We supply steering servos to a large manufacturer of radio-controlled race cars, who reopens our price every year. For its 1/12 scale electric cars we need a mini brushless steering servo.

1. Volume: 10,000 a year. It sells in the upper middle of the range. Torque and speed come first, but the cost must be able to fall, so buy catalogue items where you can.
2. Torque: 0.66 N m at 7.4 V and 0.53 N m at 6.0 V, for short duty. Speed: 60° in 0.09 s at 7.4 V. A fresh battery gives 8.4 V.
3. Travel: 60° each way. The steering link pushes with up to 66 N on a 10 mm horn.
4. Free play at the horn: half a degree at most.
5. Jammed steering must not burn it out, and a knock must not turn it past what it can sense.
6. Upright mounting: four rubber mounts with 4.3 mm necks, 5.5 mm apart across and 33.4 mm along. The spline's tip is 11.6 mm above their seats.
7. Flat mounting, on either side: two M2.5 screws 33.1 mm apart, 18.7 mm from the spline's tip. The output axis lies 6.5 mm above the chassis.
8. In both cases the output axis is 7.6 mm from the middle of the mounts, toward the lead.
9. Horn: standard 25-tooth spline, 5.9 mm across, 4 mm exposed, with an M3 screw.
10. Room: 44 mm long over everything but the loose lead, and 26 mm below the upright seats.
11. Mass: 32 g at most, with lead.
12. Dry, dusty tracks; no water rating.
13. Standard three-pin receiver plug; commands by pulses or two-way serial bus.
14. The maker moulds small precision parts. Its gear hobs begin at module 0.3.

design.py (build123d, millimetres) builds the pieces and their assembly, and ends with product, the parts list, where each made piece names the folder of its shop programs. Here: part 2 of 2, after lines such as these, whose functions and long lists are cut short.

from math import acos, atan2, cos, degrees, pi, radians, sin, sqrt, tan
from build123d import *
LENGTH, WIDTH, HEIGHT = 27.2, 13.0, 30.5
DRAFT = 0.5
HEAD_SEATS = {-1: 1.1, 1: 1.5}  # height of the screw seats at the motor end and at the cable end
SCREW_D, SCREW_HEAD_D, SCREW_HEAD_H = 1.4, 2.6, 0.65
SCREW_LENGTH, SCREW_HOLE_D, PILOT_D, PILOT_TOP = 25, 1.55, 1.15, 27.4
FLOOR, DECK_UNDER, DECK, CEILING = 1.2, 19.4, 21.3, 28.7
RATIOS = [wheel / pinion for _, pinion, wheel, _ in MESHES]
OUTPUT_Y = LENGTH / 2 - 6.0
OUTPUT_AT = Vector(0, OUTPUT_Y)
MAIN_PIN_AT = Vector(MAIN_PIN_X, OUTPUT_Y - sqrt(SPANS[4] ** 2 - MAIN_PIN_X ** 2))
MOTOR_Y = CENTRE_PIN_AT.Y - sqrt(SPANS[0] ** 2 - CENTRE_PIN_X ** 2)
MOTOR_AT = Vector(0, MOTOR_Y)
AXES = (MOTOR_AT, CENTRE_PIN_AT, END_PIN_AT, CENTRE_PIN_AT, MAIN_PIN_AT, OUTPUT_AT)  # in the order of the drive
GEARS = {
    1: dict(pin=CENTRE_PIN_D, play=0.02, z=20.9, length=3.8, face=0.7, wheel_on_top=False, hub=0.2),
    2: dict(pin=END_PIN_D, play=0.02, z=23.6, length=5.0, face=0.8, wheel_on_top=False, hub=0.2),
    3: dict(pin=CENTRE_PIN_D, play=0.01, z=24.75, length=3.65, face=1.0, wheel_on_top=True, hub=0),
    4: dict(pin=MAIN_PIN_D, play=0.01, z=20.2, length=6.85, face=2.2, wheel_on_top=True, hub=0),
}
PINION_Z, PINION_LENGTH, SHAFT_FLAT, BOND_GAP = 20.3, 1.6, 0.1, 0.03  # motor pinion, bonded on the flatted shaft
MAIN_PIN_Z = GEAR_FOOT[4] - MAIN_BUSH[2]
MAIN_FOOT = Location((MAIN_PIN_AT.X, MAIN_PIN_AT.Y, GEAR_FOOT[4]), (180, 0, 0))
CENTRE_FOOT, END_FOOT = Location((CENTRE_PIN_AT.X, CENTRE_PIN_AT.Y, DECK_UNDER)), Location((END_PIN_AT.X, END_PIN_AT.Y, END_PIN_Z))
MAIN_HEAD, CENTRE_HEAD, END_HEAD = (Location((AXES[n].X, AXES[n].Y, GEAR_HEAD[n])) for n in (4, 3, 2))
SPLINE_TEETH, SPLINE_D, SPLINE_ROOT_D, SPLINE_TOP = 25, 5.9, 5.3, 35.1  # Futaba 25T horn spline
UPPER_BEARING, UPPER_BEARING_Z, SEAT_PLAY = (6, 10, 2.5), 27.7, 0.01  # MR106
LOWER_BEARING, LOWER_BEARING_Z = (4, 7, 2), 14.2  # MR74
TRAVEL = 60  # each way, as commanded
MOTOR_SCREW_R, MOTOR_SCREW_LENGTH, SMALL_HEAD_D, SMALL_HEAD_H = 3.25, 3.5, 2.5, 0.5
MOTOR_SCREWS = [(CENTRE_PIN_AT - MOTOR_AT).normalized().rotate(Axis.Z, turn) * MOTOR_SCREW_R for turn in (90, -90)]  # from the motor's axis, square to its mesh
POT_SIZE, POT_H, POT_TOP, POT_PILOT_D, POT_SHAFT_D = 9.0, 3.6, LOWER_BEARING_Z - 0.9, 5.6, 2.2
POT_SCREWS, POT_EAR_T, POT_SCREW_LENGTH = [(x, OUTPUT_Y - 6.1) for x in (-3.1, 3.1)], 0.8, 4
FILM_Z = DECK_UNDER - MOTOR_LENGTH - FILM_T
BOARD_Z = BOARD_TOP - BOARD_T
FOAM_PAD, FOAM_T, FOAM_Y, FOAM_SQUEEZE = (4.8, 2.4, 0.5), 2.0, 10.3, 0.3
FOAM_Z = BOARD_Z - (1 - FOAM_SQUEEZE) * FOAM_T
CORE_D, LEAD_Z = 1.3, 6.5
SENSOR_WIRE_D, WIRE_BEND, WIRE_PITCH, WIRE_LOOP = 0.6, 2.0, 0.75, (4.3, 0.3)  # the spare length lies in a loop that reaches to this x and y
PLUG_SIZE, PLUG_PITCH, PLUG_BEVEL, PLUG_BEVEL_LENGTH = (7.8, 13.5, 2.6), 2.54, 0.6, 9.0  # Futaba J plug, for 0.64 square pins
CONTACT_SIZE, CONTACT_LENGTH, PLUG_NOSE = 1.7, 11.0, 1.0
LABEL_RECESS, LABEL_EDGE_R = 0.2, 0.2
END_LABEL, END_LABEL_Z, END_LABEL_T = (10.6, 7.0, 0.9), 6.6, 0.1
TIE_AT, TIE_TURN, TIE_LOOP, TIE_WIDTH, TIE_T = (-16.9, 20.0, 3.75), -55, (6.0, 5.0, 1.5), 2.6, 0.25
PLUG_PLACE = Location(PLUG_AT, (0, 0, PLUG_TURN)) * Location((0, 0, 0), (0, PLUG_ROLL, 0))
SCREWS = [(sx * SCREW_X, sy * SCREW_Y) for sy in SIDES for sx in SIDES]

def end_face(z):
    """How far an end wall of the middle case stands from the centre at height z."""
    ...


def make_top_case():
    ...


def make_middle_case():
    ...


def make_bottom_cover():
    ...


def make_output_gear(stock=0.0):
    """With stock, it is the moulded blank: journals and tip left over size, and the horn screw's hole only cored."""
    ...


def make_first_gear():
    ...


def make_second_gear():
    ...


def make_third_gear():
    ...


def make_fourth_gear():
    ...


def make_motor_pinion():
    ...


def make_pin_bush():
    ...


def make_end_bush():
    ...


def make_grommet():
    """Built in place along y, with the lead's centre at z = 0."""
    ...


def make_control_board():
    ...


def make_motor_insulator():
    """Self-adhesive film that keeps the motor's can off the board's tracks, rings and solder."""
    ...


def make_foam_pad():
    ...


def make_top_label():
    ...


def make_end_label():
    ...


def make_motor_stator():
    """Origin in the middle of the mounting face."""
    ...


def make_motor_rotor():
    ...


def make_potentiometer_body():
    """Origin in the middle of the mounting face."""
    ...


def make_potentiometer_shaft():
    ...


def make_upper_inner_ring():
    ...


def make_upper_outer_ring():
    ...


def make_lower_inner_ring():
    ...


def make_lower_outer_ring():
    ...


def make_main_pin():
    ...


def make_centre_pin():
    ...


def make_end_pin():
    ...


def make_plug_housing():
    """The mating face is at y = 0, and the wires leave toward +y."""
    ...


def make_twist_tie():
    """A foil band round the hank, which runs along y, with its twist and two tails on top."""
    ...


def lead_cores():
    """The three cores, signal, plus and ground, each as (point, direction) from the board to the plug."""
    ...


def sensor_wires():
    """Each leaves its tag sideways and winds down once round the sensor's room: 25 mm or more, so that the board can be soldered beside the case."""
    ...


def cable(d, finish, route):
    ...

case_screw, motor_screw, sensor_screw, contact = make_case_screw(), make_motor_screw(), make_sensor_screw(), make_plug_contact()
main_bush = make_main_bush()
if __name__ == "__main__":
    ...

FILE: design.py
    assembly = Compound(children=[
        Location((0, 0, 0)) * make_middle_case(),  # Middle case-1
        Location((0, 0, 0)) * make_top_case(),  # Top case-1
        Location((0, 0, 0)) * make_bottom_cover(),  # Bottom cover-1
        *[Location((x, y, HEAD_SEATS[1 if y > 0 else -1]), (180, 0, 0)) * case_screw for x, y in SCREWS],  # Case screw
        Location((0, OUTPUT_Y, 0)) * make_output_gear(),  # Output gear-1
        Location((0, OUTPUT_Y, UPPER_BEARING_Z)) * make_upper_inner_ring(),  # Upper inner ring-1
        Location((0, OUTPUT_Y, UPPER_BEARING_Z)) * make_upper_outer_ring(),  # Upper outer ring-1
        Location((0, OUTPUT_Y, LOWER_BEARING_Z)) * make_lower_inner_ring(),  # Lower inner ring-1
        Location((0, OUTPUT_Y, LOWER_BEARING_Z)) * make_lower_outer_ring(),  # Lower outer ring-1
        Pos(MAIN_PIN_AT) * Pos(Z=MAIN_PIN_Z) * make_main_pin(),  # Main pin-1
        CENTRE_FOOT * make_centre_pin(),  # Centre pin-1
        END_FOOT * make_end_pin(),  # End pin-1
        *[place * main_bush for place in (MAIN_FOOT, MAIN_HEAD)],  # Main bush
        CENTRE_HEAD * make_pin_bush(),  # Pin bush-1
        END_HEAD * make_end_bush(),  # End bush-1
        Location((0, MOTOR_Y, PINION_Z)) * make_motor_pinion(),  # Motor pinion-1
        Pos(AXES[1]) * Pos(Z=GEARS[1]["z"]) * make_first_gear(),  # First gear-1
        Pos(AXES[2]) * Pos(Z=GEARS[2]["z"]) * make_second_gear(),  # Second gear-1
        Pos(AXES[3]) * Pos(Z=GEARS[3]["z"]) * make_third_gear(),  # Third gear-1
        Pos(AXES[4]) * Pos(Z=GEARS[4]["z"]) * make_fourth_gear(),  # Fourth gear-1
        Location((0, MOTOR_Y, DECK_UNDER)) * make_motor_stator(),  # Motor stator-1
        Location((0, MOTOR_Y, DECK_UNDER)) * make_motor_rotor(),  # Motor rotor-1
        Location((0, MOTOR_Y, FILM_Z)) * make_motor_insulator(),  # Motor insulator-1
        *[Pos(MOTOR_AT + place) * Pos(Z=DECK) * motor_screw for place in MOTOR_SCREWS],  # Motor screw
        Location((0, OUTPUT_Y, POT_TOP)) * make_potentiometer_body(),  # Potentiometer body-1
        Location((0, OUTPUT_Y, POT_TOP)) * make_potentiometer_shaft(),  # Potentiometer shaft-1
        *[Location((x, y, POT_TOP - POT_EAR_T), (180, 0, 0)) * sensor_screw for x, y in POT_SCREWS],  # Sensor screw
        Location((0, 0, BOARD_Z)) * make_control_board(),  # Control board-1
        Location((0, FOAM_Y, FOAM_Z)) * make_foam_pad(),  # Foam pad-1
        Location((0, 0, LEAD_Z)) * make_grommet(),  # Grommet-1
        Location((0, 0, HEIGHT - LABEL_RECESS)) * make_top_label(),  # Top label-1
        Location((0, -end_face(END_LABEL_Z), END_LABEL_Z), (90 + DRAFT, 0, 0)) * make_end_label(),  # End label-1
        PLUG_PLACE * make_plug_housing(),  # Plug housing-1
        *[PLUG_PLACE * Location((k * PLUG_PITCH, PLUG_NOSE, PLUG_SIZE[2] / 2)) * contact for k in (-1, 0, 1)],  # Plug contact
        Location(TIE_AT, (0, 0, TIE_TURN)) * make_twist_tie(),  # Twist tie-1
    ])

    UP, DOWN = [0, 0, 1], [0, 0, -1]
    RESIN, GEAR_STEEL, GEAR_FINISH = "PBT-GF30", "case-hardening steel 16MnCr5", "#77716c steel"
    MOTOR = "brushless DC motor 11 x 15, 7.4 V 4 W, 42500 rpm, 4 mNm and 2.9 A stalled, with Hall sensors and flatted shaft"  # made to the servo's size by a motor maker
    SENSOR = "servo potentiometer 9 mm, 5 kohm, 270 degrees, flatted acetal shaft"
    PLUG = "Futaba J servo plug, 3 crimp sockets at 2.54 mm, power supply 7.4 V 3 A and signal"
    NAMES = {1: "First", 2: "Second", 3: "Third", 4: "Fourth"}
    DECK_INSERTS, TOP_BUSHES = ["Main bush-1", "Centre pin-1", "End pin-1"], ["Main bush-2", "Pin bush-1", "End bush-1"]
    HORN_ARM, STALL_TORQUE = 10, 0.66

    def thread(pitch, length):
        return [{"male": True, "d": SCREW_D, "pitch": pitch, "from": [0, 0, 0], "to": [0, 0, -length]}]

    product = {
        "name": "Mini brushless steering servo",
        "yearly": 10000,
        "pieces": {
            "Top case": {"folder": "top_case", "material": RESIN, "finish": "#232222 plastic"},
            "Middle case": {"folder": "middle_case", "material": RESIN, "finish": "#232222 plastic"},
            "Bottom cover": {"folder": "bottom_cover", "material": RESIN, "finish": "#232222 plastic"},
            "Output gear": {"folder": "output_gear", "material": GEAR_STEEL, "finish": GEAR_FINISH},
            "Motor pinion": {"folder": "motor_pinion", "material": GEAR_STEEL, "finish": GEAR_FINISH},
            **{f"{NAMES[n]} gear": {"folder": f"{NAMES[n].lower()}_gear", "material": GEAR_STEEL, "finish": GEAR_FINISH} for n in GEARS},
            **{f"{name} bush": {"folder": f"{name.lower()}_bush", "material": "brass C360", "finish": "brass"} for name in ("Main", "Pin", "End")},
            "Grommet": {"folder": "grommet", "material": "TPE", "finish": "black rubber"},
            "Control board": {"folder": "control_board", "material": "FR4", "finish": "green plastic"},
            "Motor insulator": {"folder": "motor_insulator", "material": "PET", "finish": "white plastic"},
            "Foam pad": {"folder": "foam_pad", "material": "foam", "finish": "dark grey foam"},
            "Top label": {"folder": "top_label", "material": "PET", "finish": "#9a2328 plastic"},
            "End label": {"folder": "end_label", "material": "PET", "finish": "white plastic"},
            "Motor stator": {"bought": MOTOR, "material": "steel", "finish": "zinc steel", "grams": 5.6,
                             "threads": [{"male": False, "d": SCREW_D, "pitch": 0.3, "from": [x, y, 0], "to": [x, y, -2.15]} for x, y, _ in MOTOR_SCREWS]},
            "Motor rotor": {"bought": MOTOR, "material": "steel", "finish": "steel", "grams": 1.6},
            "Potentiometer body": {"bought": SENSOR, "material": "PBT-GF30", "finish": "#2c4a7a plastic", "grams": 0.9},
            "Potentiometer shaft": {"bought": SENSOR, "material": "acetal (POM)", "finish": "black plastic", "grams": 0.3},
            "Upper inner ring": {"bought": "ball bearing MR106 6 x 10 x 2.5", "material": "bearing steel 100Cr6", "finish": "steel", "grams": 0.2},
            "Upper outer ring": {"bought": "ball bearing MR106 6 x 10 x 2.5", "material": "bearing steel 100Cr6", "finish": "steel", "grams": 0.4},
            "Lower inner ring": {"bought": "ball bearing MR74 4 x 7 x 2", "material": "bearing steel 100Cr6", "finish": "steel", "grams": 0.08},
            "Lower outer ring": {"bought": "ball bearing MR74 4 x 7 x 2", "material": "bearing steel 100Cr6", "finish": "steel", "grams": 0.17},
            "Main pin": {"bought": "needle roller 1.5 x 11.8, hardened and ground", "material": "bearing steel 100Cr6", "finish": "steel"},
            "Centre pin": {"bought": "straight pin 1.2 x 10.3, hardened and ground to h5", "material": "bearing steel 100Cr6", "finish": "steel"},
            "End pin": {"bought": "straight pin 1.0 x 7.2, hardened and ground to h5", "material": "bearing steel 100Cr6", "finish": "steel"},
            "Case screw": {"bought": "tapping screw for plastics 1.4 x 25, low pan head, cross recess", "material": "steel", "finish": "blackened steel", "threads": thread(-0.45, SCREW_LENGTH)},
            "Motor screw": {"bought": "precision screw M1.4 x 3.5, wide pan head 2.5, cross recess, with locking patch", "material": "steel", "finish": "nickel", "threads": thread(0.3, MOTOR_SCREW_LENGTH)},
            "Sensor screw": {"bought": "tapping screw for plastics 1.4 x 4, low pan head, cross recess", "material": "steel", "finish": "nickel", "threads": thread(-0.45, POT_SCREW_LENGTH)},
            "Plug housing": {"bought": PLUG, "material": "PA6", "finish": "#1d1d20 plastic"},
            "Plug contact": {"bought": PLUG, "material": "phosphor bronze", "finish": "gold", "grams": 0.08},
            "Twist tie": {"bought": "foil twist tie", "material": "PET", "finish": "chrome", "grams": 0.1, "flexible": True},  # the foil has a wire core
        },
        "bodies": {
            "case": ["Middle case-1"],
            "output": ["Output gear-1", "Upper inner ring-1", "Lower inner ring-1", "Potentiometer shaft-1"],
            **{f"gear {n}": [f"{NAMES[n]} gear-1"] for n in GEARS},
            "rotor": ["Motor rotor-1", "Motor pinion-1"],
        },
        # The main pin and the upper bearing are push fits, shut in between the shells.
        "joins": [
            ["Motor pinion-1", "Motor rotor-1", "glue"],  # retaining compound; the flat carries the torque
            *[[name, "Middle case-1", "overmould"] for name in DECK_INSERTS],
            *[[name, "Top case-1", "overmould"] for name in TOP_BUSHES],
            *[[name, "Middle case-1", "press"] for name in ("Motor stator-1", "Lower outer ring-1")],
            ["Potentiometer shaft-1", "Output gear-1", "press"],
            ["Motor insulator-1", "Motor stator-1", "glue"],
            ["Control board-1", "Motor stator-1", "solder"],
            ["Top label-1", "Top case-1", "glue"],
            ["End label-1", "Middle case-1", "glue"],
            ["Foam pad-1", "Bottom cover-1", "glue"],
        ],
        "joints": [
            {"name": "output", "type": "hinge", "on": "case", "moves": "output", "at": [0, OUTPUT_Y, UPPER_BEARING_Z], "axis": UP, "range": [-TRAVEL, TRAVEL]},
            *[{"name": f"gear {n}", "type": "hinge", "on": "case", "moves": f"gear {n}", "at": [AXES[n].X, AXES[n].Y, GEARS[n]["z"] + GEARS[n]["length"] / 2], "axis": UP} for n in GEARS],
            {"name": "rotor", "type": "hinge", "on": "case", "moves": "rotor", "at": [0, MOTOR_Y, DECK_UNDER], "axis": UP},
        ],
        "couples": [
            {"follows": "gear 4", "drive": "output", "ratio": -RATIOS[4], "between": ["Fourth gear-1", "Output gear-1"]},
            *[{"follows": f"gear {n}", "drive": f"gear {n + 1}", "ratio": -RATIOS[n], "between": [f"{NAMES[n]} gear-1", f"{NAMES[n + 1]} gear-1"]} for n in (3, 2, 1)],
            {"follows": "rotor", "drive": "gear 1", "ratio": -RATIOS[0], "between": ["Motor pinion-1", "First gear-1"]},
        ],
        # 347:1 turns 42500 rpm into 60 degrees in 0.082 s, or 0.09 s with friction. Teeth and pins run in synthetic grease with PTFE, NLGI 1.
        # The controller limits the motor to 2.5 A over the shunt, or 3.4 mN m, which gives 0.66 N m down to an efficiency of 56% (about 75% when freshly greased).
        "drives": [{"joint": "output", "by": ["Motor stator-1", "Motor rotor-1"], "rated": 0.53, "peak": STALL_TORQUE, "speed": 667, "brake": False}],
        # The tool point is the link's hole in a 10 mm horn, which comes loose in the box, and the payload is the link's sideways push there
        "tools": [{"on": "Output gear-1", "at": [0, OUTPUT_Y - HORN_ARM, SPLINE_TOP], "payload_kg": 6.7}],
        # Rails: VBAT, 4.0 to 8.4 V and 3 A at peak, from the receiver by the red and black cores, held under 12 V by suppressor D2 when the motor brakes; +3V3, 20 mA, from regulator U2.
        # Motor: three half bridges Q1 to Q6 on VBAT, over the shunt R1; its three phase pins stand in the board.
        # Hall sensors: +3V3 and three inputs of controller U1, by five more pins of the motor.
        # Thermistor RT1, beside a phase pin and its half bridge: +3V3 through R10, and an analogue input of U1.
        # Potentiometer: +3V3, ground and an analogue input of U1, by three thin wires.
        # Command: pulses or the two-way serial bus on the white core. There is no brake or stop button: cutting the supply removes the drive.
        "cables": [
            *[cable(CORE_D, finish, core) for finish, core in zip(("white plastic", "#d42a1e plastic", "black plastic"), lead_cores())],
            *[cable(SENSOR_WIRE_D, finish, wire) for finish, wire in zip(("red plastic", "yellow plastic", "black plastic"), sensor_wires())],
        ],
        "order": [
            # The bushes and the two thinner pins go into the moulds, and the cases are moulded over them
            {"put": ["Middle case-1"]},
            {"put": DECK_INSERTS, "from": UP, "travel": 8},
            {"put": ["Lower outer ring-1", "Lower inner ring-1"], "from": UP, "travel": 12},
            {"group": "motor", "steps": [
                {"put": ["Motor stator-1", "Motor rotor-1"]},
                {"put": ["Motor pinion-1"], "from": UP, "travel": 4},
                {"put": ["Motor insulator-1"], "from": DOWN, "travel": 4}]},
            {"put": ["@motor"], "from": DOWN, "travel": 24},
            # The screws only keep the motor in its seat, so they get 15 mN m, which leaves under 20 MPa below their heads
            {"put": ["Motor screw-1", "Motor screw-2"], "from": UP, "travel": 8},
            {"put": ["First gear-1"], "from": UP, "travel": 11},
            {"put": ["Second gear-1"], "from": UP, "travel": 8},
            # The fourth wheel runs in the output gear's neck, so one gripper holds each and they go down in mesh, at neutral. Only the journal has a bore to find; the main pin follows
            {"group": "output", "steps": [
                {"put": ["Output gear-1"]},
                {"put": ["Upper inner ring-1", "Upper outer ring-1"], "from": UP, "travel": 9},
                {"put": ["Fourth gear-1"], "from": [*(MAIN_PIN_AT - OUTPUT_AT).normalized()], "travel": 6}]},
            {"put": ["@output"], "from": UP, "travel": 17},
            {"put": ["Main pin-1"], "from": UP, "travel": 19},
            {"put": ["Third gear-1"], "from": UP, "travel": 12},
            {"group": "top", "steps": [{"put": TOP_BUSHES}, {"put": ["Top case-1"], "from": UP, "travel": 9}]},
            {"put": ["@top"], "from": UP, "travel": 15},
            # Turned over, with the spline in a nest. The sensor comes with its wires and with its shaft at the middle; the socket centres it, and then it is screwed down
            {"put": ["Potentiometer body-1", "Potentiometer shaft-1"], "from": DOWN, "travel": 22},
            {"put": ["Sensor screw-1", "Sensor screw-2"], "from": DOWN, "travel": 22},
            # The lead comes with its plug crimped on. It is drawn through the grommet and soldered to the board, with the sensor's wires, while the board is held beside the case
            {"put": ["Plug housing-1", "Plug contact-1", "Plug contact-2", "Plug contact-3"], "from": UP, "travel": 5},
            {"put": ["Grommet-1"], "from": DOWN, "travel": 9},
            {"put": ["Control board-1"], "from": DOWN, "travel": 5},
            {"group": "cover", "steps": [{"put": ["Bottom cover-1"]}, {"put": ["Foam pad-1"], "from": UP, "travel": 6}]},
            {"put": ["@cover"], "from": DOWN, "travel": 6},
            {"put": [f"Case screw-{k}" for k in (1, 2, 3, 4)], "from": DOWN, "travel": 28},
            {"put": ["Top label-1"], "from": UP, "travel": 6},
            {"put": ["End label-1"], "from": [0, -1, 0], "travel": 8},
            {"put": ["Twist tie-1"], "in_place": "tied"},
        ],
        "show": [{"move": {"output": TRAVEL}, "seconds": 1.2}, {"move": {"output": -TRAVEL}, "seconds": 2}, {"move": {"output": 25}, "seconds": 1.2},
                 {"move": {"output": -15}, "seconds": 0.8}, {"move": {"output": 0}, "seconds": 0.8}],
        "spec": {"grams": 28, "volts": 7.4, "mates": [["Output gear-1", "M3"]],
                 "loads": [{"joint": "output", "newton_metres": STALL_TORQUE},
                           {"on": "Output gear-1", "newtons": 1000 * STALL_TORQUE / HORN_ARM, "way": [1, 0, 0], "at": [0, OUTPUT_Y, SPLINE_TOP]}]},
    }
